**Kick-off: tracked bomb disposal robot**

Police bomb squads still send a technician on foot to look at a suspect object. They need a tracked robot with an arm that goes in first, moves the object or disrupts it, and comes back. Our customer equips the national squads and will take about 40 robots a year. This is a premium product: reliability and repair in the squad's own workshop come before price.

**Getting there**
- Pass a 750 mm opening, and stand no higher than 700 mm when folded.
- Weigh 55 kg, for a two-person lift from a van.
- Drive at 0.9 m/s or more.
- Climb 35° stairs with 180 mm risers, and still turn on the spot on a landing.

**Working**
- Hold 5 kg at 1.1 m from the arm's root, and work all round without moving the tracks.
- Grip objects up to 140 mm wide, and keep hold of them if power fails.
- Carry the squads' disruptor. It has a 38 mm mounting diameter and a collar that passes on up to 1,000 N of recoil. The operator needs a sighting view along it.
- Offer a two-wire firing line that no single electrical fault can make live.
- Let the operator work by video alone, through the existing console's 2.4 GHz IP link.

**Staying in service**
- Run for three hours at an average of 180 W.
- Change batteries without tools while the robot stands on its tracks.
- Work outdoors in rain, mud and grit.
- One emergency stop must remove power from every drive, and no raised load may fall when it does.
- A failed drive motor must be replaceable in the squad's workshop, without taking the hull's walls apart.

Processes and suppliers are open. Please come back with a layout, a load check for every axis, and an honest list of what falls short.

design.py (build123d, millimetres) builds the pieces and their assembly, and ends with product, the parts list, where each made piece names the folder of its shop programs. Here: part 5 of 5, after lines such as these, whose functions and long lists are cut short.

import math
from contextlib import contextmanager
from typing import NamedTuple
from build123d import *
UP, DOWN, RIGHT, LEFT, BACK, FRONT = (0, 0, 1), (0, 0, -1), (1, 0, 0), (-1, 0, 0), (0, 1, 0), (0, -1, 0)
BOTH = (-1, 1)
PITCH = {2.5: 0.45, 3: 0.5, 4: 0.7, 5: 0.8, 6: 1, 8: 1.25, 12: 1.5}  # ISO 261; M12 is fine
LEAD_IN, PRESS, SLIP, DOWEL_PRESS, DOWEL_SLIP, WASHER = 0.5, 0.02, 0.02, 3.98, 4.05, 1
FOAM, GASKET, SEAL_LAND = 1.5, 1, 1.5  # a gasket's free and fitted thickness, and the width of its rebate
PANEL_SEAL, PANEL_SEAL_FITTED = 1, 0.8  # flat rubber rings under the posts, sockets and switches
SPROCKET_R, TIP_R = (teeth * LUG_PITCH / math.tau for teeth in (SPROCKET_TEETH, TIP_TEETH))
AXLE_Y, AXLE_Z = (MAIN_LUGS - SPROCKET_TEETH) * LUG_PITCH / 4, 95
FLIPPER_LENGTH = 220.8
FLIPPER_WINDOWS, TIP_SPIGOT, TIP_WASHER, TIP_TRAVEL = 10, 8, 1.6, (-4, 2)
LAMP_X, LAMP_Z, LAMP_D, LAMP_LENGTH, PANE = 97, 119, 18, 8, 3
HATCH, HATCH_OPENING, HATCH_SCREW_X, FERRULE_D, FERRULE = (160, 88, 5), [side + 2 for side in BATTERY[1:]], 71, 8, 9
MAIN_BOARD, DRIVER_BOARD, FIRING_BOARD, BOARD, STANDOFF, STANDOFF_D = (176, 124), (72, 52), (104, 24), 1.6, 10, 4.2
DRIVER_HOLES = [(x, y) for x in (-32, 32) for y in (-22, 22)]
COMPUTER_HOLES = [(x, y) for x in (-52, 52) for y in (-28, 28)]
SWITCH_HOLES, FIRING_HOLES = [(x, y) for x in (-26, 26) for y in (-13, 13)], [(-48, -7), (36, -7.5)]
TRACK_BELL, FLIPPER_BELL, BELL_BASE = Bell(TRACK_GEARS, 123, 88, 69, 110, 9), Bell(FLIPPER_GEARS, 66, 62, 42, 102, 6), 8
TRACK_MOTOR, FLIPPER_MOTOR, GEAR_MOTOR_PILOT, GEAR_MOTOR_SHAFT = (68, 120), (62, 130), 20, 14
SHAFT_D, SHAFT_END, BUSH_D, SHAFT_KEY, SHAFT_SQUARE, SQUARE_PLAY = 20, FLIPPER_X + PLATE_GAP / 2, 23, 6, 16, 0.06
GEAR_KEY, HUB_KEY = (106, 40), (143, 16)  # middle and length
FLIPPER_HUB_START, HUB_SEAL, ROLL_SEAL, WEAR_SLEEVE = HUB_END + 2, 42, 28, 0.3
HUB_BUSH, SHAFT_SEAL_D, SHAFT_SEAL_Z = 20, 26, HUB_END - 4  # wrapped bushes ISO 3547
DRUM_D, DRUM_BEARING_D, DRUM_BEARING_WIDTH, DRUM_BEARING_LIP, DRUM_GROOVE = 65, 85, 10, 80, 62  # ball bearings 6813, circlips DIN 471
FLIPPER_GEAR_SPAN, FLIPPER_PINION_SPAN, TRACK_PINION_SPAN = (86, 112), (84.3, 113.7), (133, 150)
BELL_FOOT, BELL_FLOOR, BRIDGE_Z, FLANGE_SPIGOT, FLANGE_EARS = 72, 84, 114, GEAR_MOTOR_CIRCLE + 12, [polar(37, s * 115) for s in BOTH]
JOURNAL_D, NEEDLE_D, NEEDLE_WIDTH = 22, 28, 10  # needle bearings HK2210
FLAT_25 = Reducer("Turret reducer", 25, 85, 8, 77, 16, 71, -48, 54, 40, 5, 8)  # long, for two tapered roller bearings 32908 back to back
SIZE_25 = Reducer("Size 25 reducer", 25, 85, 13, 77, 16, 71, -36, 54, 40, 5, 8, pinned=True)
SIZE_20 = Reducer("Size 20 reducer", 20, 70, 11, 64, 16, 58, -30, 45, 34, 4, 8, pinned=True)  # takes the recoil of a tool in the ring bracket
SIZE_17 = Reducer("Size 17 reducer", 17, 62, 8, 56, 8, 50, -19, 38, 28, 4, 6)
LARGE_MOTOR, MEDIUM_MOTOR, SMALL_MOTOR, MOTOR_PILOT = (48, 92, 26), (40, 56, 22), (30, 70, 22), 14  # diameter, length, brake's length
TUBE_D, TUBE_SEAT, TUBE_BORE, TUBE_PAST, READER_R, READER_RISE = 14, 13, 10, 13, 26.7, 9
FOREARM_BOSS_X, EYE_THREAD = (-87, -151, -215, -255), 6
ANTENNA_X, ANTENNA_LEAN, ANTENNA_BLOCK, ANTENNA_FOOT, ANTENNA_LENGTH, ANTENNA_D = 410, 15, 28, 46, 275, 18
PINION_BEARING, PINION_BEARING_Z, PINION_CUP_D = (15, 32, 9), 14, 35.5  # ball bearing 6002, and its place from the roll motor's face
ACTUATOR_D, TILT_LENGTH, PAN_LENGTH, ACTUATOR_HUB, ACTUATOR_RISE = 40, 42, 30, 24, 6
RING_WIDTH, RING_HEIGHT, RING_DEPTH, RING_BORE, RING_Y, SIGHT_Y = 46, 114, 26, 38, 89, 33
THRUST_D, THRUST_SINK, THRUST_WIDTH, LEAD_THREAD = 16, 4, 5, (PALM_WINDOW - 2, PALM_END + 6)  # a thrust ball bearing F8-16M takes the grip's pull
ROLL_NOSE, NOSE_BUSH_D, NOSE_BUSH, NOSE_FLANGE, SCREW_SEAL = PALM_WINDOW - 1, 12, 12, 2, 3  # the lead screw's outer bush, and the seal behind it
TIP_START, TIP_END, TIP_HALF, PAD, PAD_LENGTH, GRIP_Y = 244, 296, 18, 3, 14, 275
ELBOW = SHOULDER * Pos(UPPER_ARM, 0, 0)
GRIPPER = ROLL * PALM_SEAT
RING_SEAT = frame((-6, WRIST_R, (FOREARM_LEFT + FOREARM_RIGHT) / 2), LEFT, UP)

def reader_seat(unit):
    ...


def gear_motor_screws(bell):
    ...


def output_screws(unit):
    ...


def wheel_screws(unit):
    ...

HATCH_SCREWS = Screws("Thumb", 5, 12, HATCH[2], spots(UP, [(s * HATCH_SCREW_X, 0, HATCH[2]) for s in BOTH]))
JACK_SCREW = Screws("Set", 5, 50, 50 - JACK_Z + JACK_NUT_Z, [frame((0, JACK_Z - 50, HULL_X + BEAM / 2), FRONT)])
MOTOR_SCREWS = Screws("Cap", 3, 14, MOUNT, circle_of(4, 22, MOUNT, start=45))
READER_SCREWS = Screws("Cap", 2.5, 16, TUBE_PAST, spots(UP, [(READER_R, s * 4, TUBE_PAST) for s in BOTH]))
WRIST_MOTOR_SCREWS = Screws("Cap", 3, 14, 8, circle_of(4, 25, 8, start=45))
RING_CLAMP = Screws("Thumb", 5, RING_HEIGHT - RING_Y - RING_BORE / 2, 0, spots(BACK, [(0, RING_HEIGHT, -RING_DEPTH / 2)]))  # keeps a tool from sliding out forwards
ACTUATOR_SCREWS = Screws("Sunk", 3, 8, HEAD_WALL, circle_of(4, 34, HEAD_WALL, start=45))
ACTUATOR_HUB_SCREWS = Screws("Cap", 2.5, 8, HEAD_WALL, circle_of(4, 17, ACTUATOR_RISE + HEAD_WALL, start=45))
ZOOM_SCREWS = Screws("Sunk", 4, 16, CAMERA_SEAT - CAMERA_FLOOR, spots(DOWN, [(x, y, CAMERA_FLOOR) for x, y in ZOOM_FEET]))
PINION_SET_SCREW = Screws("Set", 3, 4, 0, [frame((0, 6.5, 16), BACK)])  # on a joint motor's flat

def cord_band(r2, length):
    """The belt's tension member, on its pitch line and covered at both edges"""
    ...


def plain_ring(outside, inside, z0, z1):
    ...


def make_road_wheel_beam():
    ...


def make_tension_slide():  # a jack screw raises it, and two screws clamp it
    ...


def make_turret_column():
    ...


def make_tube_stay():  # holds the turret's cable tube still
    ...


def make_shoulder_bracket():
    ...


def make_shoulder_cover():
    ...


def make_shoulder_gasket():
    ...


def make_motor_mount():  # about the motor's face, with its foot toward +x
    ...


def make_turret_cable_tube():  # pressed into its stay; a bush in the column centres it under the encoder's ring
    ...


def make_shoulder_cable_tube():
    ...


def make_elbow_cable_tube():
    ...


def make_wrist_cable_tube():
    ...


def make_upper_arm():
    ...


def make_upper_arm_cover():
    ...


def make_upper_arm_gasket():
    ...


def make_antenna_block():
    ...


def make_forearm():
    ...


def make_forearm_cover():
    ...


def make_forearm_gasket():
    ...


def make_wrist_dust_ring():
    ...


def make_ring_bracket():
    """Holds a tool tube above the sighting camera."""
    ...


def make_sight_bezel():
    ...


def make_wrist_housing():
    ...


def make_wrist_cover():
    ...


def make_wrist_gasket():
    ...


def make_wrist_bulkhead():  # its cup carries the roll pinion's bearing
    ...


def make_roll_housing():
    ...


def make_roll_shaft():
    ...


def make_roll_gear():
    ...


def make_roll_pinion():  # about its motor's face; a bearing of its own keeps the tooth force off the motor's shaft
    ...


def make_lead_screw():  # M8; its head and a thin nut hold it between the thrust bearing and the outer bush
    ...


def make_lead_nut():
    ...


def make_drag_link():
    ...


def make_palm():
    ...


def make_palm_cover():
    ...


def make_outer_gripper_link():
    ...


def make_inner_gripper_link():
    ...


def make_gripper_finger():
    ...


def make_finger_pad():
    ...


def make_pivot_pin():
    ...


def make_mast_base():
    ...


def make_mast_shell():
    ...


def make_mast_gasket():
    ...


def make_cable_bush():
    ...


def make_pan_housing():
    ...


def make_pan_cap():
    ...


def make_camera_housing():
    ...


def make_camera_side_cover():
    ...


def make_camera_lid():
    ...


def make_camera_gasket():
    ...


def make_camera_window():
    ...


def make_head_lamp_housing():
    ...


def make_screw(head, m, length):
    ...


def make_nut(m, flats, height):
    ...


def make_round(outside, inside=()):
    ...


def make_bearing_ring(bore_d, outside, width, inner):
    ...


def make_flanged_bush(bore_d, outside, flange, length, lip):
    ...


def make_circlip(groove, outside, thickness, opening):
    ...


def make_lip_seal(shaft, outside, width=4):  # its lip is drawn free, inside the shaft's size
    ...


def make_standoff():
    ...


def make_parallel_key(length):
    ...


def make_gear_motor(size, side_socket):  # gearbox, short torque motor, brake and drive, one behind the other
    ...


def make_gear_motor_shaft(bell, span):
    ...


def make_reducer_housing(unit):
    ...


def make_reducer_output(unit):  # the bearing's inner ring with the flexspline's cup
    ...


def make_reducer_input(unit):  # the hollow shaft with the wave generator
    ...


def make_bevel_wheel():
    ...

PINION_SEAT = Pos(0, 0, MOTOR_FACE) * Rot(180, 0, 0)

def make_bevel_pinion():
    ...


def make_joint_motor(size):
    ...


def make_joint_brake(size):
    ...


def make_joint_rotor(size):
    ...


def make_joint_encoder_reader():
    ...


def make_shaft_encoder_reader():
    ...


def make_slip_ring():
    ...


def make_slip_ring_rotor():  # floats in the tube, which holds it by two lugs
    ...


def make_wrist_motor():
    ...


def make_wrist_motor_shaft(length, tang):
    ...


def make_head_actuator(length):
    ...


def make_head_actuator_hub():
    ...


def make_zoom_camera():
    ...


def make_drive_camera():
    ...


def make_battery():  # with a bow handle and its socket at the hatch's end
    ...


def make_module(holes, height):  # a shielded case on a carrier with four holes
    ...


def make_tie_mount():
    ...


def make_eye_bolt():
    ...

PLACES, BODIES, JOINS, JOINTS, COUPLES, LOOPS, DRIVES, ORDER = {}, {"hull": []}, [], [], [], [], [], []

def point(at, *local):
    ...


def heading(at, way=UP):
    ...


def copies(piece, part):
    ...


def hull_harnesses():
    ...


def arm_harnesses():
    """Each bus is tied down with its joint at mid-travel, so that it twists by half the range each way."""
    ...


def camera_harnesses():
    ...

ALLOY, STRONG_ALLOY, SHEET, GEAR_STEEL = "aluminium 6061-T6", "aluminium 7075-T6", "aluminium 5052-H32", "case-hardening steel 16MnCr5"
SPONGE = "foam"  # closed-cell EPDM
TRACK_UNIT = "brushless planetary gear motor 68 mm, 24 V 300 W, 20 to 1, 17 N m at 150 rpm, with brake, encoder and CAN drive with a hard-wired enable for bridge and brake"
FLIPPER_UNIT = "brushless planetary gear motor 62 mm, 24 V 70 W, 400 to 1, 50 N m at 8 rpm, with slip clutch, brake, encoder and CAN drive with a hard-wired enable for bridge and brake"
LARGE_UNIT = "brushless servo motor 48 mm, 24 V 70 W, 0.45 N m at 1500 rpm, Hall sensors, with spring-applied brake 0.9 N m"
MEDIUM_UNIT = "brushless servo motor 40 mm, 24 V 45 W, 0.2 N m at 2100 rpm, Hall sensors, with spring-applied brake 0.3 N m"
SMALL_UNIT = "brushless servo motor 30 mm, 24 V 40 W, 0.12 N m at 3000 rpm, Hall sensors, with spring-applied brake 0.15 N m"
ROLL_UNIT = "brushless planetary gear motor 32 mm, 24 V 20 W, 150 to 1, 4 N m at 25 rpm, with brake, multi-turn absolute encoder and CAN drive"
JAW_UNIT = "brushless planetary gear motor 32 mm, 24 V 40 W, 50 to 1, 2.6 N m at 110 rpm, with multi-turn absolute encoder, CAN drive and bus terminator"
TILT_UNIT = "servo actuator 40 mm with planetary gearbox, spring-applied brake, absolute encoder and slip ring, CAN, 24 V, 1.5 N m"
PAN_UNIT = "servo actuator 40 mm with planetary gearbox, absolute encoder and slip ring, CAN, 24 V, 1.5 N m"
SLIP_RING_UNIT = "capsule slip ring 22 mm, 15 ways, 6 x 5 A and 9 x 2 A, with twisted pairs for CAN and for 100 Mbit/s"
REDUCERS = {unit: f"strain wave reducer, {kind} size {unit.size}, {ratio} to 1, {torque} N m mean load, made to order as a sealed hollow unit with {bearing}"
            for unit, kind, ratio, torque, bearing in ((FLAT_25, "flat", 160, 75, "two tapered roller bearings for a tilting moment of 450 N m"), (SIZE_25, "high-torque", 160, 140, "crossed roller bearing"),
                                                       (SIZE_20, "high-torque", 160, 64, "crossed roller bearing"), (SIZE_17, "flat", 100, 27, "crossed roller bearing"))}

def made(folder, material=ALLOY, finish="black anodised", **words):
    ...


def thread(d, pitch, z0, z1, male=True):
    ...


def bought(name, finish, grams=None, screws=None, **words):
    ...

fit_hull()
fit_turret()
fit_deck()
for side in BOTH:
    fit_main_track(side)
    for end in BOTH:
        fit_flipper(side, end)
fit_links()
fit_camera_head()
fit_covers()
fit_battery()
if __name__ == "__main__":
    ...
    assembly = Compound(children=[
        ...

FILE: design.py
        *copies("Road wheel beam", make_road_wheel_beam()),  # Road wheel beam
        *copies("Tension slide", make_tension_slide()),  # Tension slide
        *copies("Turret column", make_turret_column()),  # Turret column
        *copies("Tube stay", make_tube_stay()),  # Tube stay
        *copies("Shoulder bracket", make_shoulder_bracket()),  # Shoulder bracket
        *copies("Shoulder cover", make_shoulder_cover()),  # Shoulder cover
        *copies("Shoulder gasket", make_shoulder_gasket()),  # Shoulder gasket
        *copies("Motor mount", make_motor_mount()),  # Motor mount
        *copies("Turret cable tube", make_turret_cable_tube()),  # Turret cable tube
        *copies("Shoulder cable tube", make_shoulder_cable_tube()),  # Shoulder cable tube
        *copies("Elbow cable tube", make_elbow_cable_tube()),  # Elbow cable tube
        *copies("Wrist cable tube", make_wrist_cable_tube()),  # Wrist cable tube
        *copies("Upper arm", make_upper_arm()),  # Upper arm
        *copies("Upper arm cover", make_upper_arm_cover()),  # Upper arm cover
        *copies("Upper arm gasket", make_upper_arm_gasket()),  # Upper arm gasket
        *copies("Antenna block", make_antenna_block()),  # Antenna block
        *copies("Forearm", make_forearm()),  # Forearm
        *copies("Forearm cover", make_forearm_cover()),  # Forearm cover
        *copies("Forearm gasket", make_forearm_gasket()),  # Forearm gasket
        *copies("Wrist dust ring", make_wrist_dust_ring()),  # Wrist dust ring
        *copies("Ring bracket", make_ring_bracket()),  # Ring bracket
        *copies("Sight bezel", make_sight_bezel()),  # Sight bezel
        *copies("Wrist housing", make_wrist_housing()),  # Wrist housing
        *copies("Wrist cover", make_wrist_cover()),  # Wrist cover
        *copies("Wrist gasket", make_wrist_gasket()),  # Wrist gasket
        *copies("Wrist bulkhead", make_wrist_bulkhead()),  # Wrist bulkhead
        *copies("Roll housing", make_roll_housing()),  # Roll housing
        *copies("Roll shaft", make_roll_shaft()),  # Roll shaft
        *copies("Roll gear", make_roll_gear()),  # Roll gear
        *copies("Roll pinion", make_roll_pinion()),  # Roll pinion
        *copies("Lead screw", make_lead_screw()),  # Lead screw
        *copies("Lead nut", make_lead_nut()),  # Lead nut
        *copies("Drag link", make_drag_link()),  # Drag link
        *copies("Palm", make_palm()),  # Palm
        *copies("Palm cover", make_palm_cover()),  # Palm cover
        *copies("Outer gripper link", make_outer_gripper_link()),  # Outer gripper link
        *copies("Inner gripper link", make_inner_gripper_link()),  # Inner gripper link
        *copies("Gripper finger", make_gripper_finger()),  # Gripper finger
        *copies("Finger pad", make_finger_pad()),  # Finger pad
        *copies("Pivot pin", make_pivot_pin()),  # Pivot pin
        *copies("Mast base", make_mast_base()),  # Mast base
        *copies("Mast shell", make_mast_shell()),  # Mast shell
        *copies("Mast gasket", make_mast_gasket()),  # Mast gasket
        *copies("Cable bush", make_cable_bush()),  # Cable bush
        *copies("Pan housing", make_pan_housing()),  # Pan housing
        *copies("Pan cap", make_pan_cap()),  # Pan cap
        *copies("Camera housing", make_camera_housing()),  # Camera housing
        *copies("Camera side cover", make_camera_side_cover()),  # Camera side cover
        *copies("Camera lid", make_camera_lid()),  # Camera lid
        *copies("Camera gasket", make_camera_gasket()),  # Camera gasket
        *copies("Camera window", make_camera_window()),  # Camera window
        *copies("Head lamp housing", make_head_lamp_housing()),  # Head lamp housing
        *copies("Hub bearing outer ring", make_bearing_ring(40, 52, 7, inner=False)),  # Hub bearing outer ring
        *copies("Hub bearing inner ring", make_bearing_ring(40, 52, 7, inner=True)),  # Hub bearing inner ring
        *copies("Flipper bearing outer ring", make_bearing_ring(DRUM_D, DRUM_BEARING_D, DRUM_BEARING_WIDTH, inner=False)),  # Flipper bearing outer ring
        *copies("Flipper bearing inner ring", make_bearing_ring(DRUM_D, DRUM_BEARING_D, DRUM_BEARING_WIDTH, inner=True)),  # Flipper bearing inner ring
        *copies("Tip bearing outer ring", make_bearing_ring(12, 28, 8, inner=False)),  # Tip bearing outer ring
        *copies("Tip bearing inner ring", make_bearing_ring(12, 28, 8, inner=True)),  # Tip bearing inner ring
        *copies("Road wheel bearing outer ring", make_bearing_ring(12, 24, 6, inner=False)),  # Road wheel bearing outer ring
        *copies("Road wheel bearing inner ring", make_bearing_ring(12, 24, 6, inner=True)),  # Road wheel bearing inner ring
        *copies("Roll bearing outer ring", make_bearing_ring(25, 37, 7, inner=False)),  # Roll bearing outer ring
        *copies("Roll bearing inner ring", make_bearing_ring(25, 37, 7, inner=True)),  # Roll bearing inner ring
        *copies("Pinion bearing outer ring", make_bearing_ring(*PINION_BEARING, inner=False)),  # Pinion bearing outer ring
        *copies("Pinion bearing inner ring", make_bearing_ring(*PINION_BEARING, inner=True)),  # Pinion bearing inner ring
        *copies("Needle bearing", plain_ring(NEEDLE_D + PRESS, JOURNAL_D + 0.04, 0, NEEDLE_WIDTH)),  # Needle bearing
        *copies("Thrust bearing housing washer", plain_ring(THRUST_D, 8.2, 0, 3.6)),  # Thrust bearing housing washer
        *copies("Thrust bearing shaft washer", plain_ring(THRUST_D - 0.2, 8, 3.65, THRUST_WIDTH)),  # Thrust bearing shaft washer
        *copies("Hub seal", make_lip_seal(42, 52)),  # Hub seal
        *copies("Cross shaft seal", make_lip_seal(SHAFT_D, SHAFT_SEAL_D)),  # Cross shaft seal
        *copies("Roll seal", make_lip_seal(28, 37)),  # Roll seal
        *copies("Lead screw seal", make_lip_seal(8, NOSE_BUSH_D, SCREW_SEAL)),  # Lead screw seal
        *copies("Hub wear sleeve", plain_ring(HUB_SEAL, HUB_SEAL - 2 * (WEAR_SLEEVE + PRESS), 0, 8)),  # Hub wear sleeve
        *copies("Roll wear sleeve", plain_ring(ROLL_SEAL, ROLL_SEAL - 2 * (WEAR_SLEEVE + PRESS), 0, 6)),  # Roll wear sleeve
        *copies("Cross shaft bush", make_flanged_bush(SHAFT_D, BUSH_D, 30, 10, 1.5)),  # Cross shaft bush
        *copies("Inner hub bush", make_flanged_bush(SHAFT_D, BUSH_D, 30, HUB_BUSH, 1.5)),  # Inner hub bush
        *copies("Outer hub bush", plain_ring(BUSH_D + 2 * PRESS, SHAFT_D + 0.06, 0, HUB_BUSH)),  # Outer hub bush
        *copies("Hub thrust washer", plain_ring(36, SHAFT_D + 0.2, 0, 1.5)),  # Hub thrust washer
        *copies("Turret tube bush", make_flanged_bush(TUBE_D, 16, 22, 5, 1)),  # Turret tube bush
        *copies("Lead screw bush", plain_ring(10 + 2 * PRESS, 8.06, -10.5, -0.5)),  # Lead screw bush
        *copies("Lead screw outer bush", make_flanged_bush(8, NOSE_BUSH_D, 16, NOSE_BUSH, NOSE_FLANGE)),  # Lead screw outer bush
        *copies("Roll shim", plain_ring(28.5, 25.1, 0, 2)),  # Roll shim
        *copies("Circlip 14", make_circlip(13.4, 18, 1, 2)),  # Circlip 14
        *copies("Circlip 25", make_circlip(23.9, 30, 1.2, 3)),  # Circlip 25
        *copies("Circlip 40", make_circlip(37.5, 46, 1.75, 4)),  # Circlip 40
        *copies("Circlip 65", make_circlip(DRUM_GROOVE, 71, 2.5, 6)),  # Circlip 65
        *copies("Parallel key 6x16", make_parallel_key(16)),  # Parallel key 6x16
        *copies("Parallel key 6x40", make_parallel_key(GEAR_KEY[1])),  # Parallel key 6x40
        *copies("Dowel pin 3x8", make_round([(3 + PRESS / 4, 0, 8)])),  # Dowel pin 3x8
        *copies("Dowel pin 4x12", make_round([(4 + PRESS / 2, 0, 12)])),  # Dowel pin 4x12
        *copies("Dowel pin 4x28", make_round([(4 + PRESS / 2, 0, 28)])),  # Dowel pin 4x28
        *copies("Dowel pin 6x20", make_round([(6 + PRESS / 2, 0, 20)])),  # Dowel pin 6x20
        *copies("Main cord band", cord_band(SPROCKET_R, 2 * AXLE_Y)),  # Main cord band
        *copies("Flipper cord band", cord_band(TIP_R, FLIPPER_LENGTH)),  # Flipper cord band
        *copies("Post seal", plain_ring(12, 6, 0, PANEL_SEAL)),  # Post seal
        *copies("Socket seal", plain_ring(17, 12, 0, PANEL_SEAL)),  # Socket seal
        *copies("Switch seal", plain_ring(20, 16, 0, PANEL_SEAL)),  # Switch seal
        *copies("Bonded seal M3 ring", plain_ring(7.5, 4.7, 0, WASHER)),  # Bonded seal M3 ring
        *copies("Bonded seal M3 lip", plain_ring(4.7, 3.6, -0.15, WASHER + 0.15)),  # Bonded seal M3 lip
        *copies("Bonded seal M4 ring", plain_ring(7, 5.4, 0, WASHER)),  # Bonded seal M4 ring
        *copies("Bonded seal M4 lip", plain_ring(5.4, 4.5, -0.15, WASHER + 0.15)),  # Bonded seal M4 lip
        *copies("Bonded seal M5 ring", plain_ring(9, 6.8, 0, WASHER)),  # Bonded seal M5 ring
        *copies("Bonded seal M5 lip", plain_ring(6.8, 5.7, -0.15, WASHER + 0.15)),  # Bonded seal M5 lip
        *copies("Washer M5", plain_ring(10, 5.3, 0, WASHER)),  # Washer M5
        *copies("Washer M8", plain_ring(16, 8.4, 0, TIP_WASHER)),  # Washer M8
        *copies("Large washer M5", plain_ring(15, 5.3, 0, WASHER)),  # Large washer M5
        *copies("Deck stop M3", plain_ring(5, 3.2, 0, GASKET)),  # Deck stop M3
        *copies("Deck stop M4", plain_ring(7, 4.3, 0, GASKET)),  # Deck stop M4
        *copies("Track gear motor", make_gear_motor(TRACK_MOTOR, side_socket=True)),  # Track gear motor
        *copies("Track gear motor shaft", make_gear_motor_shaft(TRACK_BELL, TRACK_PINION_SPAN)),  # Track gear motor shaft
        *copies("Flipper gear motor", make_gear_motor(FLIPPER_MOTOR, side_socket=False)),  # Flipper gear motor
        *copies("Flipper gear motor shaft", make_gear_motor_shaft(FLIPPER_BELL, (BELL_FLOOR - NEEDLE_WIDTH, FLIPPER_GEAR_SPAN[1]))),  # Flipper gear motor shaft
        *copies("Turret reducer housing", make_reducer_housing(FLAT_25)),  # Turret reducer housing
        *copies("Turret reducer output", make_reducer_output(FLAT_25)),  # Turret reducer output
        *copies("Turret reducer input", make_reducer_input(FLAT_25)),  # Turret reducer input
        *copies("Size 25 reducer housing", make_reducer_housing(SIZE_25)),  # Size 25 reducer housing
        *copies("Size 25 reducer output", make_reducer_output(SIZE_25)),  # Size 25 reducer output
        *copies("Size 25 reducer input", make_reducer_input(SIZE_25)),  # Size 25 reducer input
        *copies("Size 20 reducer housing", make_reducer_housing(SIZE_20)),  # Size 20 reducer housing
        *copies("Size 20 reducer output", make_reducer_output(SIZE_20)),  # Size 20 reducer output
        *copies("Size 20 reducer input", make_reducer_input(SIZE_20)),  # Size 20 reducer input
        *copies("Size 17 reducer housing", make_reducer_housing(SIZE_17)),  # Size 17 reducer housing
        *copies("Size 17 reducer output", make_reducer_output(SIZE_17)),  # Size 17 reducer output
        *copies("Size 17 reducer input", make_reducer_input(SIZE_17)),  # Size 17 reducer input
        *copies("Bevel wheel", make_bevel_wheel()),  # Bevel wheel
        *copies("Bevel pinion", make_bevel_pinion()),  # Bevel pinion
        *copies("Large joint motor", make_joint_motor(LARGE_MOTOR)),  # Large joint motor
        *copies("Large joint brake", make_joint_brake(LARGE_MOTOR)),  # Large joint brake
        *copies("Large joint motor shaft", make_joint_rotor(LARGE_MOTOR)),  # Large joint motor shaft
        *copies("Medium joint motor", make_joint_motor(MEDIUM_MOTOR)),  # Medium joint motor
        *copies("Medium joint brake", make_joint_brake(MEDIUM_MOTOR)),  # Medium joint brake
        *copies("Medium joint motor shaft", make_joint_rotor(MEDIUM_MOTOR)),  # Medium joint motor shaft
        *copies("Small joint motor", make_joint_motor(SMALL_MOTOR)),  # Small joint motor
        *copies("Small joint brake", make_joint_brake(SMALL_MOTOR)),  # Small joint brake

        *copies("Small joint motor shaft", make_joint_rotor(SMALL_MOTOR)),  # Small joint motor shaft
        *copies("Joint encoder reader", make_joint_encoder_reader()),  # Joint encoder reader
        *copies("Joint encoder ring", plain_ring(24, TUBE_SEAT + SLIP, READER_RISE + 0.5, TUBE_PAST - 0.5)),  # Joint encoder ring
        *copies("Shaft encoder reader", make_shaft_encoder_reader()),  # Shaft encoder reader
        *copies("Shaft encoder ring", plain_ring(32, SHAFT_D + 0.06, -4, 4)),  # Shaft encoder ring
        *copies("Slip ring", make_slip_ring()),  # Slip ring
        *copies("Slip ring rotor", make_slip_ring_rotor()),  # Slip ring rotor
        *copies("Roll gear motor", make_wrist_motor()),  # Roll gear motor
        *copies("Roll gear motor shaft", make_wrist_motor_shaft(32, tang=False)),  # Roll gear motor shaft
        *copies("Jaw gear motor", make_wrist_motor()),  # Jaw gear motor
        *copies("Jaw gear motor shaft", make_wrist_motor_shaft(16, tang=True)),  # Jaw gear motor shaft
        *copies("Tilt actuator", make_head_actuator(TILT_LENGTH)),  # Tilt actuator
        *copies("Tilt actuator hub", make_head_actuator_hub()),  # Tilt actuator hub
        *copies("Pan actuator", make_head_actuator(PAN_LENGTH)),  # Pan actuator
        *copies("Pan actuator hub", make_head_actuator_hub()),  # Pan actuator hub
        *copies("Zoom camera", make_zoom_camera()),  # Zoom camera
        *copies("Drive camera", make_drive_camera()),  # Drive camera
        *copies("Sighting camera", make_round([(12, -22, -11), (22, -11, 0), (15, 0, 2)])),  # Sighting camera
        *copies("Lamp", make_round([(LAMP_D, -LAMP_LENGTH, -2), (10, -2, -0.2)])),  # Lamp
        *copies("Battery", make_battery()),  # Battery
        *copies("Video computer", make_module(COMPUTER_HOLES, 26)),  # Video computer
        *copies("Radio", make_module(DRIVER_HOLES, 16)),  # Radio
        *copies("Ethernet switch", make_module(SWITCH_HOLES, 8)),  # Ethernet switch
        *copies("Antenna base", make_round([(12, -12, 0), (ANTENNA_D, 0, 20), (ANTENNA_D - 2, 20, 24), (ANTENNA_D + 1, 24, 42)])),  # Antenna base
        *copies("Antenna", make_round([(ANTENNA_D, 42, ANTENNA_LENGTH - 16), (ANTENNA_D + 1, ANTENNA_LENGTH - 16, ANTENNA_LENGTH)])),  # Antenna
        *copies("Vent", make_round([(12, -9, 0), (18, 0, 4)])),  # Vent
        *copies("Emergency stop button", make_round([(15, -24, -12), (16, -12, 0), (25, 0, 5), (13, 5, 9), (21, 9, 24)])),  # Emergency stop button
        *copies("Key switch", make_round([(15, -22, -12), (16, -12, 0), (20, 0, 5)])),  # Key switch
        *copies("Charge socket", make_round([(15, -16, -12), (16, -12, 0), (20, 0, 7)])),  # Charge socket
        *copies("Accessory socket", make_round([(12, -10, 0), (17, 0, 3), (13, 3, 9)])),  # Accessory socket
        *copies("Red terminal", make_round([(6, -9, 0), (13, 0, 6), (8, 6, 9), (14, 9, 21)])),  # Red terminal
        *copies("Black terminal", make_round([(6, -9, 0), (13, 0, 6), (8, 6, 9), (14, 9, 21)])),  # Black terminal
        *copies("Panel nut M16", make_nut(16, 19, 3)),  # Panel nut M16
        *copies("Panel nut M12", make_nut(12, 15, 3)),  # Panel nut M12
        *copies("Thin nut M6", make_nut(6, 10, 3.2)),  # Thin nut M6
        *copies("Thin nut M8", make_nut(8, 13, 4)),  # Thin nut M8
        *copies("Lock nut M5", make_nut(5, 8, 6)),  # Lock nut M5
        *copies("Eye bolt", make_eye_bolt()),  # Eye bolt
        *copies("Hatch thumb screw", make_round([(5, -HATCH_SCREWS.length, FERRULE), (20, FERRULE, FERRULE + 6)])),  # Hatch thumb screw
        *copies("Hatch screw ferrule", make_round([(FERRULE_D + 2 * PRESS, 0.5 - HATCH[2], 0), (13, 0, FERRULE)], [(5.2, 0.5 - HATCH[2], FERRULE)])),  # Hatch screw ferrule
        *copies("Ring thumb screw", make_round([(5, -RING_CLAMP.length, 3), (16, 3, 11)])),  # Ring thumb screw
        *copies("Hole plug", make_round([(25.5, -10, -8), (24.2, -8, 0), (27, 0, 1)])),  # Hole plug
        *copies("Standoff", make_standoff()),  # Standoff
        *copies("Tie mount", make_tie_mount()),  # Tie mount
        *copies("Button screw M3x5", make_screw("Button", 3, 5)),  # Button screw M3x5
        *copies("Button screw M3x6", make_screw("Button", 3, 6)),  # Button screw M3x6
        *copies("Button screw M3x8", make_screw("Button", 3, 8)),  # Button screw M3x8
        *copies("Button screw M3x10", make_screw("Button", 3, 10)),  # Button screw M3x10
        *copies("Button screw M4x6", make_screw("Button", 4, 6)),  # Button screw M4x6
        *copies("Button screw M4x10", make_screw("Button", 4, 10)),  # Button screw M4x10
        *copies("Button screw M5x10", make_screw("Button", 5, 10)),  # Button screw M5x10
        *copies("Button screw M5x16", make_screw("Button", 5, 16)),  # Button screw M5x16
        *copies("Cap screw M2.5x8", make_screw("Cap", 2.5, 8)),  # Cap screw M2.5x8
        *copies("Cap screw M2.5x16", make_screw("Cap", 2.5, 16)),  # Cap screw M2.5x16
        *copies("Cap screw M3x14", make_screw("Cap", 3, 14)),  # Cap screw M3x14
        *copies("Cap screw M3x20", make_screw("Cap", 3, 20)),  # Cap screw M3x20
        *copies("Cap screw M4x5", make_screw("Cap", 4, 5)),  # Cap screw M4x5
        *copies("Cap screw M4x14", make_screw("Cap", 4, 14)),  # Cap screw M4x14
        *copies("Cap screw M5x14", make_screw("Cap", 5, 14)),  # Cap screw M5x14
        *copies("Cap screw M5x20", make_screw("Cap", 5, 20)),  # Cap screw M5x20
        *copies("Cap screw M5x80", make_screw("Cap", 5, 80)),  # Cap screw M5x80
        *copies("Set screw M3x4", make_screw("Set", 3, 4)),  # Set screw M3x4
        *copies("Set screw M5x50", make_screw("Set", 5, 50)),  # Set screw M5x50
        *copies("Stud M5x42", make_screw("Stud", 5, 42)),  # Stud M5x42
        *copies("Sunk screw M3x8", make_screw("Sunk", 3, 8)),  # Sunk screw M3x8
        *copies("Sunk screw M3x12", make_screw("Sunk", 3, 12)),  # Sunk screw M3x12
        *copies("Sunk screw M4x12", make_screw("Sunk", 4, 12)),  # Sunk screw M4x12
        *copies("Sunk screw M4x16", make_screw("Sunk", 4, 16)),  # Sunk screw M4x16
        *copies("Sunk screw M5x12", make_screw("Sunk", 5, 12)),  # Sunk screw M5x12
        *copies("Sunk screw M5x16", make_screw("Sunk", 5, 16)),  # Sunk screw M5x16
        *copies("Sunk screw M6x16", make_screw("Sunk", 6, 16)),  # Sunk screw M6x16
        *copies("Sunk screw M6x20", make_screw("Sunk", 6, 20)),  # Sunk screw M6x20
    ])

    product = {
        "name": "tracked bomb disposal robot",
        "yearly": 40,
        "pieces": {
            "Left side plate": made("left_side_plate"),
            "Right side plate": made("right_side_plate"),
            "Belly": made("belly", SHEET),
            "Battery hatch": made("battery_hatch", SHEET),
            "Hatch gasket": made("hatch_gasket", SPONGE, "black rubber"),
            "Nose plate": made("nose_plate"),
            "Lamp lens": made("lamp_lens", "acrylic", "clear"),
            "Nose window": made("nose_window", "acrylic", "clear"),
            "Nose hood": made("nose_hood"),
            "Camera bar": made("camera_bar", ALLOY, "aluminium"),
            "Tail plate": made("tail_plate"),
            "Fore deck": made("fore_deck"),
            "Deck": made("deck", SHEET),
            "Deck gasket": made("deck_gasket", SPONGE, "black rubber"),
            "Handle": made("handle"),
            "Deck rail": made("deck_rail"),
            "Rail carrier": made("rail_carrier"),
            "Rail clamp": made("rail_clamp"),
            "Thumb nut": made("thumb_nut", "stainless steel 303", "stainless steel"),
            "Cross member": made("cross_member", ALLOY, "aluminium"),
            "Battery tray": made("battery_tray", SHEET),
            "Battery strap": made("battery_strap", SHEET),
            "Battery pad": made("battery_pad", SPONGE, "black rubber"),
            "Encoder post": made("encoder_post", ALLOY, "aluminium"),
            "Main board": made("main_board", "FR4", "green"),
            "Joint driver board": made("joint_driver_board", "FR4", "green"),
            "Firing board": made("firing_board", "FR4", "green"),
            "Main track": made("main_track", "rubber CR", "#2e2e2c rubber"),
            "Flipper track": made("flipper_track", "rubber CR", "#2e2e2c rubber"),
            "Sprocket": made("sprocket"),
            "Sprocket drum": made("sprocket_drum"),
            "Axle housing": made("axle_housing"),
            "Wheel hub": made("wheel_hub", STRONG_ALLOY),
            "Hub collar": made("hub_collar", ALLOY, "aluminium"),
            "Track gear": made("track_gear", GEAR_STEEL, "blackened steel"),
            "Track pinion": made("track_pinion", GEAR_STEEL, "blackened steel"),
            "Flipper gear": made("flipper_gear", GEAR_STEEL, "blackened steel"),
            "Flipper pinion": made("flipper_pinion", GEAR_STEEL, "blackened steel"),
            "Track motor bell": made("track_motor_bell", ALLOY, "aluminium"),
            "Flipper motor bell": made("flipper_motor_bell", ALLOY, "aluminium"),
            "Flipper motor flange": made("flipper_motor_flange", ALLOY, "aluminium"),
            "Pinion bridge": made("pinion_bridge", ALLOY, "aluminium"),
            "Flipper shaft": made("flipper_shaft", "stainless steel 420", "stainless steel"),
            "Flipper hub": made("flipper_hub", STRONG_ALLOY, "aluminium"),
            "Outer flipper plate": made("outer_flipper_plate"),
            "Inner flipper plate": made("inner_flipper_plate"),
            "Flipper bearing housing": made("flipper_bearing_housing"),
            "Flipper spacer": made("flipper_spacer"),
            "Tip axle": made("tip_axle", STRONG_ALLOY, "aluminium"),
            "Tension cam": made("tension_cam", "stainless steel 304", "stainless steel"),
            "Tip wheel": made("tip_wheel", "acetal (POM)", "black plastic"),
            "Flipper skid": made("flipper_skid", "acetal (POM)", "black plastic"),
            "Road wheel": made("road_wheel", "acetal (POM)", "black plastic"),
            "Stub axle": made("stub_axle", STRONG_ALLOY),
            "Road wheel beam": made("road_wheel_beam"),
            "Tension slide": made("tension_slide"),
            "Turret column": made("turret_column"),
            "Tube stay": made("tube_stay", ALLOY, "aluminium"),
            "Shoulder bracket": made("shoulder_bracket", STRONG_ALLOY),
            "Shoulder cover": made("shoulder_cover", SHEET),
            "Shoulder gasket": made("shoulder_gasket", SPONGE, "black rubber"),
            "Motor mount": made("motor_mount", ALLOY, "aluminium"),
            "Turret cable tube": made("turret_cable_tube", ALLOY, "aluminium"),
            "Shoulder cable tube": made("shoulder_cable_tube", ALLOY, "aluminium"),
            "Elbow cable tube": made("elbow_cable_tube", ALLOY, "aluminium"),
            "Wrist cable tube": made("wrist_cable_tube", ALLOY, "aluminium"),
            "Upper arm": made("upper_arm"),
            "Upper arm cover": made("upper_arm_cover"),
            "Upper arm gasket": made("upper_arm_gasket", SPONGE, "black rubber"),
            "Antenna block": made("antenna_block"),
            "Forearm": made("forearm"),
            "Forearm cover": made("forearm_cover"),
            "Forearm gasket": made("forearm_gasket", SPONGE, "black rubber"),
            "Wrist dust ring": made("wrist_dust_ring", ALLOY, "aluminium"),
            "Ring bracket": made("ring_bracket"),
            "Sight bezel": made("sight_bezel"),
            "Wrist housing": made("wrist_housing"),
            "Wrist cover": made("wrist_cover"),
            "Wrist gasket": made("wrist_gasket", SPONGE, "black rubber"),
            "Wrist bulkhead": made("wrist_bulkhead", ALLOY, "aluminium"),
            "Roll housing": made("roll_housing"),
            "Roll shaft": made("roll_shaft", STRONG_ALLOY, "aluminium"),
            "Roll gear": made("roll_gear", GEAR_STEEL, "blackened steel"),
            "Roll pinion": made("roll_pinion", GEAR_STEEL, "blackened steel"),
            "Lead screw": made("lead_screw", "stainless steel 17-4PH", "stainless steel", threads=thread(8, PITCH[8], *LEAD_THREAD)),
            "Lead nut": made("lead_nut", "phosphor bronze", "bronze", threads=[{"male": False, "d": 8, "pitch": PITCH[8], "from": [0, -6, 0], "to": [0, 6, 0]}]),
            "Drag link": made("drag_link", "stainless steel 420", "stainless steel"),
            "Palm": made("palm"),
            "Palm cover": made("palm_cover"),
            "Outer gripper link": made("outer_gripper_link", STRONG_ALLOY),
            "Inner gripper link": made("inner_gripper_link", STRONG_ALLOY),
            "Gripper finger": made("gripper_finger"),
            "Finger pad": made("finger_pad", "rubber EPDM", "black rubber"),
            "Pivot pin": made("pivot_pin", "stainless steel 303", "stainless steel"),
            "Mast base": made("mast_base"),
            "Mast shell": made("mast_shell"),
            "Mast gasket": made("mast_gasket", SPONGE, "black rubber"),
            "Cable bush": made("cable_bush", "PC", "white plastic"),
            "Pan housing": made("pan_housing"),
            "Pan cap": made("pan_cap"),
            "Camera housing": made("camera_housing"),
            "Camera side cover": made("camera_side_cover", SHEET),
            "Camera lid": made("camera_lid"),
            "Camera gasket": made("camera_gasket", SPONGE, "black rubber"),
            "Camera window": made("camera_window", "acrylic", "clear"),
            "Head lamp housing": made("head_lamp_housing"),
            "Hub bearing outer ring": bought("ball bearing 6808-2RS, 40 x 52 x 7", "steel", 22),
            "Hub bearing inner ring": bought("ball bearing 6808-2RS, 40 x 52 x 7", "steel", 11),
            "Flipper bearing outer ring": bought("ball bearing 6813-2RS, 65 x 85 x 10", "steel", 80),
            "Flipper bearing inner ring": bought("ball bearing 6813-2RS, 65 x 85 x 10", "steel", 45),
            "Tip bearing outer ring": bought("BEARING 6001, 2RS", "steel"),
            "Tip bearing inner ring": bought("BEARING 6001, 2RS", "steel"),
            "Road wheel bearing outer ring": bought("BEARING 6901, 2RS", "steel"),
            "Road wheel bearing inner ring": bought("BEARING 6901, 2RS", "steel"),
            "Roll bearing outer ring": bought("BEARING 6805", "steel"),
            "Roll bearing inner ring": bought("BEARING 6805", "steel"),
            "Pinion bearing outer ring": bought("BEARING 6002, 2RS", "steel"),
            "Pinion bearing inner ring": bought("BEARING 6002, 2RS", "steel"),
            "Needle bearing": bought("drawn cup needle bearing HK2210, 22 x 28 x 10", "steel", 13),
            "Thrust bearing housing washer": bought("thrust ball bearing F8-16M, 8 x 16 x 5", "steel", 2.8),
            "Thrust bearing shaft washer": bought("thrust ball bearing F8-16M, 8 x 16 x 5", "steel", 1.4),
            "Hub seal": bought("rotary shaft seal 42 x 52 x 4, NBR", "black rubber", 6, material="rubber NBR"),
            "Cross shaft seal": bought("rotary shaft seal 20 x 26 x 4, NBR", "black rubber", 1.8, material="rubber NBR"),
            "Roll seal": bought("rotary shaft seal 28 x 37 x 4, NBR", "black rubber", 3, material="rubber NBR"),
            "Lead screw seal": bought("rotary shaft seal 8 x 12 x 3, NBR", "black rubber", 0.3, material="rubber NBR"),
            "Hub wear sleeve": bought("thin-wall shaft wear sleeve 41.4 x 42 x 8, hard stainless, ground", "stainless steel", 2.5),
            "Roll wear sleeve": bought("thin-wall shaft wear sleeve 27.4 x 28 x 6, hard stainless, ground", "stainless steel", 1.2),
            "Cross shaft bush": bought("flanged wrapped bush 20 x 23 x 11.5, steel-backed, PTFE lined", "zinc steel", 11),
            "Inner hub bush": bought("flanged wrapped bush 20 x 23 x 21.5, steel-backed, PTFE lined", "zinc steel", 19),
            "Outer hub bush": bought("wrapped bush 20 x 23 x 20, steel-backed, PTFE lined", "zinc steel", 15),
            "Hub thrust washer": bought("thrust washer 20 x 36 x 1.5, bronze-backed, PTFE lined", "bronze", 8, material="phosphor bronze"),
            "Turret tube bush": bought("flanged polymer bush 14 x 16 x 6", "grey plastic", 0.6, material="acetal (POM)"),
            "Lead screw bush": bought("plain bronze bush 8 x 10 x 10, PTFE lined", "bronze", 2.4, material="phosphor bronze"),
            "Lead screw outer bush": bought("flanged sintered bronze bush 8 x 12 x 14, flange 16 x 2, oil-filled", "bronze", 7, material="sintered bronze"),
            "Roll shim": bought("support ring 25 x 28.5 x 2", "steel", 2),
            "Circlip 14": bought("external circlip DIN 471 14", "blackened steel", 1, material="spring steel", flexible=True),
            "Circlip 25": bought("external circlip DIN 471 25", "blackened steel", 2, material="spring steel", flexible=True),
            "Circlip 40": bought("external circlip DIN 471 40", "blackened steel", 6, material="spring steel", flexible=True),
            "Circlip 65": bought("external circlip DIN 471 65", "blackened steel", 18, material="spring steel", flexible=True),
            "Parallel key 6x16": bought("parallel key DIN 6885 A 6 x 6 x 16", "steel", 4, material="steel C45"),
            "Parallel key 6x40": bought("parallel key DIN 6885 A 6 x 6 x 40", "steel", 11, material="steel C45"),
            "Dowel pin 3x8": bought("hardened dowel pin 3 m6 x 8, steel, ISO 8734", "steel", 0.44, material="bearing steel 100Cr6"),
            "Dowel pin 4x12": bought("hardened dowel pin 4 m6 x 12, steel, ISO 8734", "steel", 1.2, material="bearing steel 100Cr6"),
            "Dowel pin 4x28": bought("hardened dowel pin 4 m6 x 28, steel, ISO 8734", "steel", 2.8, material="bearing steel 100Cr6"),
            "Dowel pin 6x20": bought("dowel pin 6 m6 x 20 with extractor thread, stainless, ISO 8735", "stainless steel", 4, material="stainless steel 420"),
            "Main cord band": bought("endless polyester cord band 1575 (+0, -3) x 58 x 0.8, 1.5 kN at 1 %, dipped black", "#2e2e2c rubber", 86, flexible=True),
            "Flipper cord band": bought("endless polyester cord band 855 (+0, -3) x 58 x 0.8, 1.5 kN at 1 %, dipped black", "#2e2e2c rubber", 47, flexible=True),
            "Post seal": bought("flat sealing ring 6 x 12 x 1, EPDM", "black rubber", 0.1, material="rubber EPDM"),
            "Socket seal": bought("flat sealing ring 12 x 17 x 1, EPDM", "black rubber", 0.13, material="rubber EPDM"),
            "Switch seal": bought("flat sealing ring 16 x 20 x 1, EPDM", "black rubber", 0.13, material="rubber EPDM"),
            "Bonded seal M3 ring": bought("bonded seal M3, 3.6 x 7.5 x 1, nitrile", "zinc steel", 0.21),
            "Bonded seal M3 lip": bought("bonded seal M3, 3.6 x 7.5 x 1, nitrile", "black rubber", 0.011, material="rubber NBR"),
            "Bonded seal M4 ring": bought("bonded seal M4, 4.5 x 7 x 1, nitrile", "zinc steel", 0.12),
            "Bonded seal M4 lip": bought("bonded seal M4, 4.5 x 7 x 1, nitrile", "black rubber", 0.011, material="rubber NBR"),
            "Bonded seal M5 ring": bought("bonded seal M5, 5.7 x 9 x 1, nitrile", "zinc steel", 0.21),
            "Bonded seal M5 lip": bought("bonded seal M5, 5.7 x 9 x 1, nitrile", "black rubber", 0.017, material="rubber NBR"),
            "Washer M5": bought("ISO7089 M5", "stainless steel"),
            "Washer M8": bought("ISO7089 M8", "stainless steel"),
            "Large washer M5": bought("large or penny washer ISO7093 M5, 15 x 1, zinc steel", "zinc steel", 1.2),
            "Deck stop M3": bought("spacer washer 3.2 x 5 x 1, stainless", "stainless steel", 0.09),
            "Deck stop M4": bought("spacer washer 4.3 x 7 x 1, stainless", "stainless steel", 0.19),
            "Track gear motor": bought(TRACK_UNIT, "dark grey paint", 1450, gear_motor_screws(TRACK_BELL).at(Pos(0, 0, -TRACK_BELL.face))),
            "Track gear motor shaft": bought(TRACK_UNIT, "steel", 90),
            "Flipper gear motor": bought(FLIPPER_UNIT, "dark grey paint", 1450, gear_motor_screws(FLIPPER_BELL).at(Pos(0, 0, -FLIPPER_BELL.face))),
            "Flipper gear motor shaft": bought(FLIPPER_UNIT, "steel", 90),
            "Turret reducer housing": bought(REDUCERS[FLAT_25], "grey steel", 700, READER_SCREWS.at(reader_seat(FLAT_25))),
            "Turret reducer output": bought(REDUCERS[FLAT_25], "steel", 480, output_screws(FLAT_25)),
            "Turret reducer input": bought(REDUCERS[FLAT_25], "steel", 150, wheel_screws(FLAT_25)),
            "Size 25 reducer housing": bought(REDUCERS[SIZE_25], "grey steel", 620, READER_SCREWS.at(reader_seat(SIZE_25))),
            "Size 25 reducer output": bought(REDUCERS[SIZE_25], "steel", 280, output_screws(SIZE_25)),
            "Size 25 reducer input": bought(REDUCERS[SIZE_25], "steel", 180, wheel_screws(SIZE_25)),
            "Size 20 reducer housing": bought(REDUCERS[SIZE_20], "grey steel", 380, READER_SCREWS.at(reader_seat(SIZE_20))),
            "Size 20 reducer output": bought(REDUCERS[SIZE_20], "steel", 175, output_screws(SIZE_20)),
            "Size 20 reducer input": bought(REDUCERS[SIZE_20], "steel", 110, wheel_screws(SIZE_20)),
            "Size 17 reducer housing": bought(REDUCERS[SIZE_17], "grey steel", 250, READER_SCREWS.at(reader_seat(SIZE_17))),
            "Size 17 reducer output": bought(REDUCERS[SIZE_17], "steel", 110, output_screws(SIZE_17)),
            "Size 17 reducer input": bought(REDUCERS[SIZE_17], "steel", 70, wheel_screws(SIZE_17)),
            "Bevel wheel": bought("bevel gear, module 1, 45 teeth, hardened", "steel", 45, material="steel C45"),
            "Bevel pinion": bought("bevel pinion, module 1, 15 teeth, hardened", "steel", 20, PINION_SET_SCREW.seen_from(PINION_SEAT), material="steel C45"),
            "Large joint motor": bought(LARGE_UNIT, "steel", 750, MOTOR_SCREWS),
            "Large joint brake": bought(LARGE_UNIT, "blackened steel", 170),
            "Large joint motor shaft": bought(LARGE_UNIT, "steel", 28),
            "Medium joint motor": bought(MEDIUM_UNIT, "steel", 340, MOTOR_SCREWS),
            "Medium joint brake": bought(MEDIUM_UNIT, "blackened steel", 80),
            "Medium joint motor shaft": bought(MEDIUM_UNIT, "steel", 20),
            "Small joint motor": bought(SMALL_UNIT, "steel", 215, MOTOR_SCREWS),
            "Small joint brake": bought(SMALL_UNIT, "blackened steel", 55),
            "Small joint motor shaft": bought(SMALL_UNIT, "steel", 22),
            "Joint encoder reader": bought("absolute magnetic ring encoder 24, bore 13, 17 bit, SSI", "green plastic", 5),
            "Joint encoder ring": bought("absolute magnetic ring encoder 24, bore 13, 17 bit, SSI", "blackened steel", 6),
            "Shaft encoder reader": bought("absolute magnetic ring encoder 32, bore 20, 14 bit, gap to 2.5 mm, SSI", "green plastic", 6),
            "Shaft encoder ring": bought("absolute magnetic ring encoder 32, bore 20, 14 bit, gap to 2.5 mm, SSI", "blackened steel", 25),
            "Slip ring": bought(SLIP_RING_UNIT, "black plastic", 25),
            "Slip ring rotor": bought(SLIP_RING_UNIT, "black plastic", 8),
            "Roll gear motor": bought(ROLL_UNIT, "steel", 340, WRIST_MOTOR_SCREWS),
            "Roll gear motor shaft": bought(ROLL_UNIT, "steel", 18),
            "Jaw gear motor": bought(JAW_UNIT, "steel", 320, WRIST_MOTOR_SCREWS),
            "Jaw gear motor shaft": bought(JAW_UNIT, "steel", 11),
            "Tilt actuator": bought(TILT_UNIT, "black paint", 130, ACTUATOR_SCREWS),
            "Tilt actuator hub": bought(TILT_UNIT, "aluminium", 20, ACTUATOR_HUB_SCREWS),
            "Pan actuator": bought(PAN_UNIT, "black paint", 95, ACTUATOR_SCREWS),
            "Pan actuator hub": bought(PAN_UNIT, "aluminium", 20, ACTUATOR_HUB_SCREWS),
            "Zoom camera": bought("block camera, 30 x zoom, single-pair Ethernet, lamp output, 12 V 4 W", "black plastic", 250, ZOOM_SCREWS),
            "Drive camera": bought("wide-angle camera module 30 x 30, single-pair Ethernet, 12 V 1.5 W", "black plastic", 30),
            "Sighting camera": bought("sealed bullet camera 22 mm, single-pair Ethernet, 12 V 1.5 W", "black plastic", 20),
            "Lamp": bought("LED lamp module 18 mm with optic, 12 V 2 W", "chrome", 5),
            "Battery": bought("lithium-ion battery 25.2 V 28 Ah, 60 A, with protection board, 80 A fuse, thermistor, handle and XT90 socket", "blue plastic", 3300),
            "Video computer": bought("embedded video computer with two single-pair Ethernet ports and inertial sensor, 12 V 8 W", "aluminium", 210),
            "Radio": bought("IP radio module 2.4 GHz with two bridged single-pair Ethernet ports and SMA antenna socket, 12 V 6 W", "aluminium", 70),
            "Ethernet switch": bought("single-pair Ethernet switch module, 3 ports 100BASE-T1 with 12 V passed through, 12 V 1.2 W", "aluminium", 22),
            "Antenna base": bought("glass-fibre rod antenna 2.4 GHz with spring foot and coax lead", "chrome", 45, threads=thread(12, 1.5, 0, -12)),
            "Antenna": bought("glass-fibre rod antenna 2.4 GHz with spring foot and coax lead", "light grey plastic", 60),
            "Vent": bought("pressure-equalising vent M12 x 1.5, IP67", "black plastic", 3, threads=thread(12, 1.5, 0, -9)),
            "Emergency stop button": bought("emergency stop button 16 mm, latching, 2 NC, IP67, 30 V 3 A", "black plastic", 25, threads=thread(16, 1, 0, -12)),
            "Key switch": bought("key switch 16 mm, one changeover contact, IP67, 30 V 5 A", "chrome", 25, threads=thread(16, 1, 0, -12)),
            "Charge socket": bought("capped circular socket 16 mm, 2 poles, IP67, 7 A", "chrome", 18, threads=thread(16, 1, 0, -12)),
            "Accessory socket": bought("capped circular socket 12 mm, 4 poles, IP67", "chrome", 10, threads=thread(12, 1, 0, -10)),
            "Red terminal": bought("insulated binding post with a sealed stem, red, 10 A, IP67", "dark red plastic", 8, threads=thread(6, 1, 0, -9)),
            "Black terminal": bought("insulated binding post with a sealed stem, black, 10 A, IP67", "black plastic", 8, threads=thread(6, 1, 0, -9)),
            "Panel nut M16": bought("panel nut M16 x 1", "steel", 3, threads=thread(16, 1, 0, 3, male=False)),
            "Panel nut M12": bought("panel nut M12 x 1", "steel", 2, threads=thread(12, 1, 0, 3, male=False)),
            "Thin nut M6": bought("ISO4035 M6", "steel"),
            "Thin nut M8": bought("ISO4035 M8, stainless, high-strength thread lock", "stainless steel"),
            "Lock nut M5": bought("ISO7040 M5", "stainless steel"),
            "Eye bolt": bought("eye bolt M4 x 6, stainless", "stainless steel", 8, threads=thread(4, 0.7, 0, -EYE_THREAD)),
            "Hatch thumb screw": bought("captive knurled thumb screw M5, head 20, stainless", "stainless steel", 17, threads=thread(5, PITCH[5], -4, -HATCH_SCREWS.length)),
            "Hatch screw ferrule": bought("press-in retaining ferrule for a captive screw M5, stainless", "stainless steel", 9),
            "Ring thumb screw": bought("knurled thumb screw M5 with nylon tip, head 16, stainless, nylon patch thread lock", "stainless steel", 14, threads=thread(5, PITCH[5], 3, -RING_CLAMP.length)),
            "Hole plug": bought("blind grommet for a 24 mm hole", "black rubber", 4, material="rubber EPDM"),
            "Standoff": bought("blind press-in standoff M3 x 10", "zinc steel", 0.9, threads=thread(3, 0.5, STANDOFF, STANDOFF - 4, male=False)),
            "Tie mount": bought("adhesive cable tie mount 13 x 13", "white plastic", 0.3, material="PA6"),
            "Button screw M3x5": bought("ISO7380 M3x5, thread lock", "stainless steel"),
            "Button screw M3x6": bought("ISO7380 M3x6, thread lock", "stainless steel"),
            "Button screw M3x8": bought("ISO7380 M3x8, nylon patch thread lock", "stainless steel"),
            "Button screw M3x10": bought("ISO7380 M3x10, thread lock", "stainless steel"),
            "Button screw M4x6": bought("ISO7380 M4x6, thread lock", "stainless steel"),
            "Button screw M4x10": bought("ISO7380 M4x10, thread lock", "stainless steel"),
            "Button screw M5x10": bought("ISO7380 M5x10, thread lock", "stainless steel"),
            "Button screw M5x16": bought("ISO7380 M5x16 10.9, thread lock", "zinc flake steel"),
            "Cap screw M2.5x8": bought("ISO4762 M2.5x8, thread lock", "stainless steel"),
            "Cap screw M2.5x16": bought("ISO4762 M2.5x16, thread lock", "stainless steel"),
            "Cap screw M3x14": bought("ISO4762 M3x14 12.9, thread lock", "zinc flake steel"),
            "Cap screw M3x20": bought("ISO4762 M3x20 12.9, thread lock", "zinc flake steel"),
            "Cap screw M4x5": bought("ISO4762 M4x5 12.9, thread lock", "zinc flake steel"),
            "Cap screw M4x14": bought("ISO4762 M4x14 12.9, thread lock", "zinc flake steel"),
            "Cap screw M5x14": bought("ISO4762 M5x14 12.9, thread lock", "zinc flake steel"),
            "Cap screw M5x20": bought("ISO4762 M5x20 12.9, thread lock", "zinc flake steel"),
            "Cap screw M5x80": bought("ISO4762 M5x80, thread lock", "stainless steel"),
            "Set screw M3x4": bought("ISO4026 M3x4, thread lock", "stainless steel"),
            "Set screw M5x50": bought("long socket set screw DIN 913, 5 x 50, stainless, nylon patch thread lock", "stainless steel", 6, threads=thread(5, PITCH[5], 0, -JACK_SCREW.length)),
            "Stud M5x42": bought("ROD M5x42, thread lock", "stainless steel"),
            "Sunk screw M3x8": bought("ISO10642 M3x8, thread lock", "stainless steel"),
            "Sunk screw M3x12": bought("ISO10642 M3x12, thread lock", "stainless steel"),
            "Sunk screw M4x12": bought("ISO10642 M4x12, thread lock", "stainless steel"),
            "Sunk screw M4x16": bought("ISO10642 M4x16 10.9, thread lock", "zinc flake steel"),
            "Sunk screw M5x12": bought("ISO10642 M5x12, thread lock", "stainless steel"),
            "Sunk screw M5x16": bought("ISO10642 M5x16, thread lock", "stainless steel"),
            "Sunk screw M6x16": bought("ISO10642 M6x16, thread lock", "stainless steel"),
            "Sunk screw M6x20": bought("ISO10642 M6x20, thread lock", "stainless steel"),
        },
        "bodies": BODIES,
        "joins": JOINS,
        "joints": JOINTS,
        "couples": COUPLES,
        "loops": LOOPS,
        "drives": DRIVES,
        "tools": [{"on": "Gripper finger-2", "at": point(GRIPPER, PAD, GRIP_Y - PAD_LENGTH), "payload_kg": 5}],
        "order": ORDER,
        # BAT    21 to 29.4 V, 45 A with every drive at its rating, behind the pack's own fuse; key switch and charge socket behind 5 A fuses (Battery, Tail).
        # +24B   behind the MOSFET bank; +24M (left track, flippers: 21 A) and +24K (right track, arm: 22 A) behind a relay each. One contact of the stop button
        #        feeds the relays' coils; these, the bank and its precharge switch return through the other (Tail): either cuts every drive, tilt and pan too.
        # PERMIT, TRAVEL   12 V signals that fall with the relays' coils, for the arm's driver boards and for the track and flipper drives. Without them each
        #        bridge is shut down and each brake's circuit is open, whatever a controller asks, and though a sinking load feeds the rail.
        # +24L, +24R   14 A each (30 A for seconds) on doubled cores, 25 A blade fuses: the track gear motors, with their own drives, brakes and encoders on CAN (Left track, Right track).
        # +24N, +24T   3.5 A each, fused 5 A: the flipper gear motors, likewise; the cross shafts' encoders go to the main board (Nose, Tail).
        # +24A   8 A on doubled cores, fused 10 A, through the slip ring and the hollow joints: one driver board each for the motor, Hall sensors and encoder
        #        of turret, shoulder, elbow and wrist (their motor and encoder leads), and the firing board (Wrist bus).
        # +24S   0.6 A behind each driver board's resettable fuse of 1.1 A: its joint's brake, and the tilt and pan actuators (Mast).
        # +24W, +24J   1 and 2 A, fused 3 A: the roll and jaw gear motors; +24F, 0.5 A behind a resettable fuse: the socket on the wrist (Wrist motors).
        # ARM    -11 V, 15 mA from a charge pump behind stop button, arming key and vehicle controller; the key earths the pump's feed when it is out (Tail).
        #        No other rail is negative, so no short can stand for it. The vehicle controller and the firing board both read it.
        # POST   dead and shorted until ARM is there and the firing board puts it on its relay; a further command fires (Firing posts).
        # +12H   0.9 A from a 3 A converter behind the key switch: +12P, fused 2 A, for the computer; +12K, fused 1 A, for stop button, relays and arming key.
        # +12N   0.5 A from a short-proof 1 A converter of its own: +12D, +12L and +12R, fused 0.5 A each, for the nose's camera and lamps (Nose).
        # +12V   1.6 A from another 3 A converter: the arm.
        # +12S   0.75 A at most behind each driver board's resettable fuse of 1.5 A: the radio; the switch, which passes it on as +12C to the arm's cameras and lamp.
        # +3V3   0.1 A from each board's own converter: controller, encoders and Hall sensors.
        # Ethernet is five links of one pair and two ends each: computer to drive camera, computer to radio, radio to switch, switch to sighting camera, switch to zoom camera.
        "harnesses": hull_harnesses() + arm_harnesses() + camera_harnesses(),
        # The fore deck's dowel holes are reamed through the side plates once the hull is screwed together.
        "tolerances": {"together": [["Left side plate", "Fore deck"], ["Right side plate", "Fore deck"]],
                       "Flipper shaft": {"features": [{"at": point(Rot(0, 0, turn), SHAFT_SQUARE / 2 - SQUARE_PLAY, 0, s * (SHAFT_END - 10)), "place": 0.045} for s in BOTH for turn in range(0, 360, 90)]}},
        "spec": {"grams": 55000, "size": [642, None, None], "volts": 25.2, "watts": 180, "run_hours": 3, "use": "outdoor",
                 "loads": [{"on": "Ring bracket-1", "newtons": 1000, "way": heading(ELBOW * RING_SEAT, DOWN), "at": point(ELBOW * RING_SEAT, 0, RING_Y + RING_BORE / 2, 0)}]},  # a tool's recoil
        "show": [
            {"move": {"left track": 180, "right track": 180, "front flippers": 38, "rear flippers": -20, "shoulder": 70, "elbow": 60, "jaws": 3400}, "seconds": 1.5},
            {"move": {"shoulder": 150, "elbow": 110, "wrist": -20, "tilt": -20}, "seconds": 1.5},
            {"move": {"jaws": 900}, "seconds": 0.7},
            {"move": {"shoulder": 105, "elbow": 110, "wrist": 10, "turret": 50, "roll": 90, "tilt": -10, "pan": -40}, "seconds": 1.8},
        ],
    }
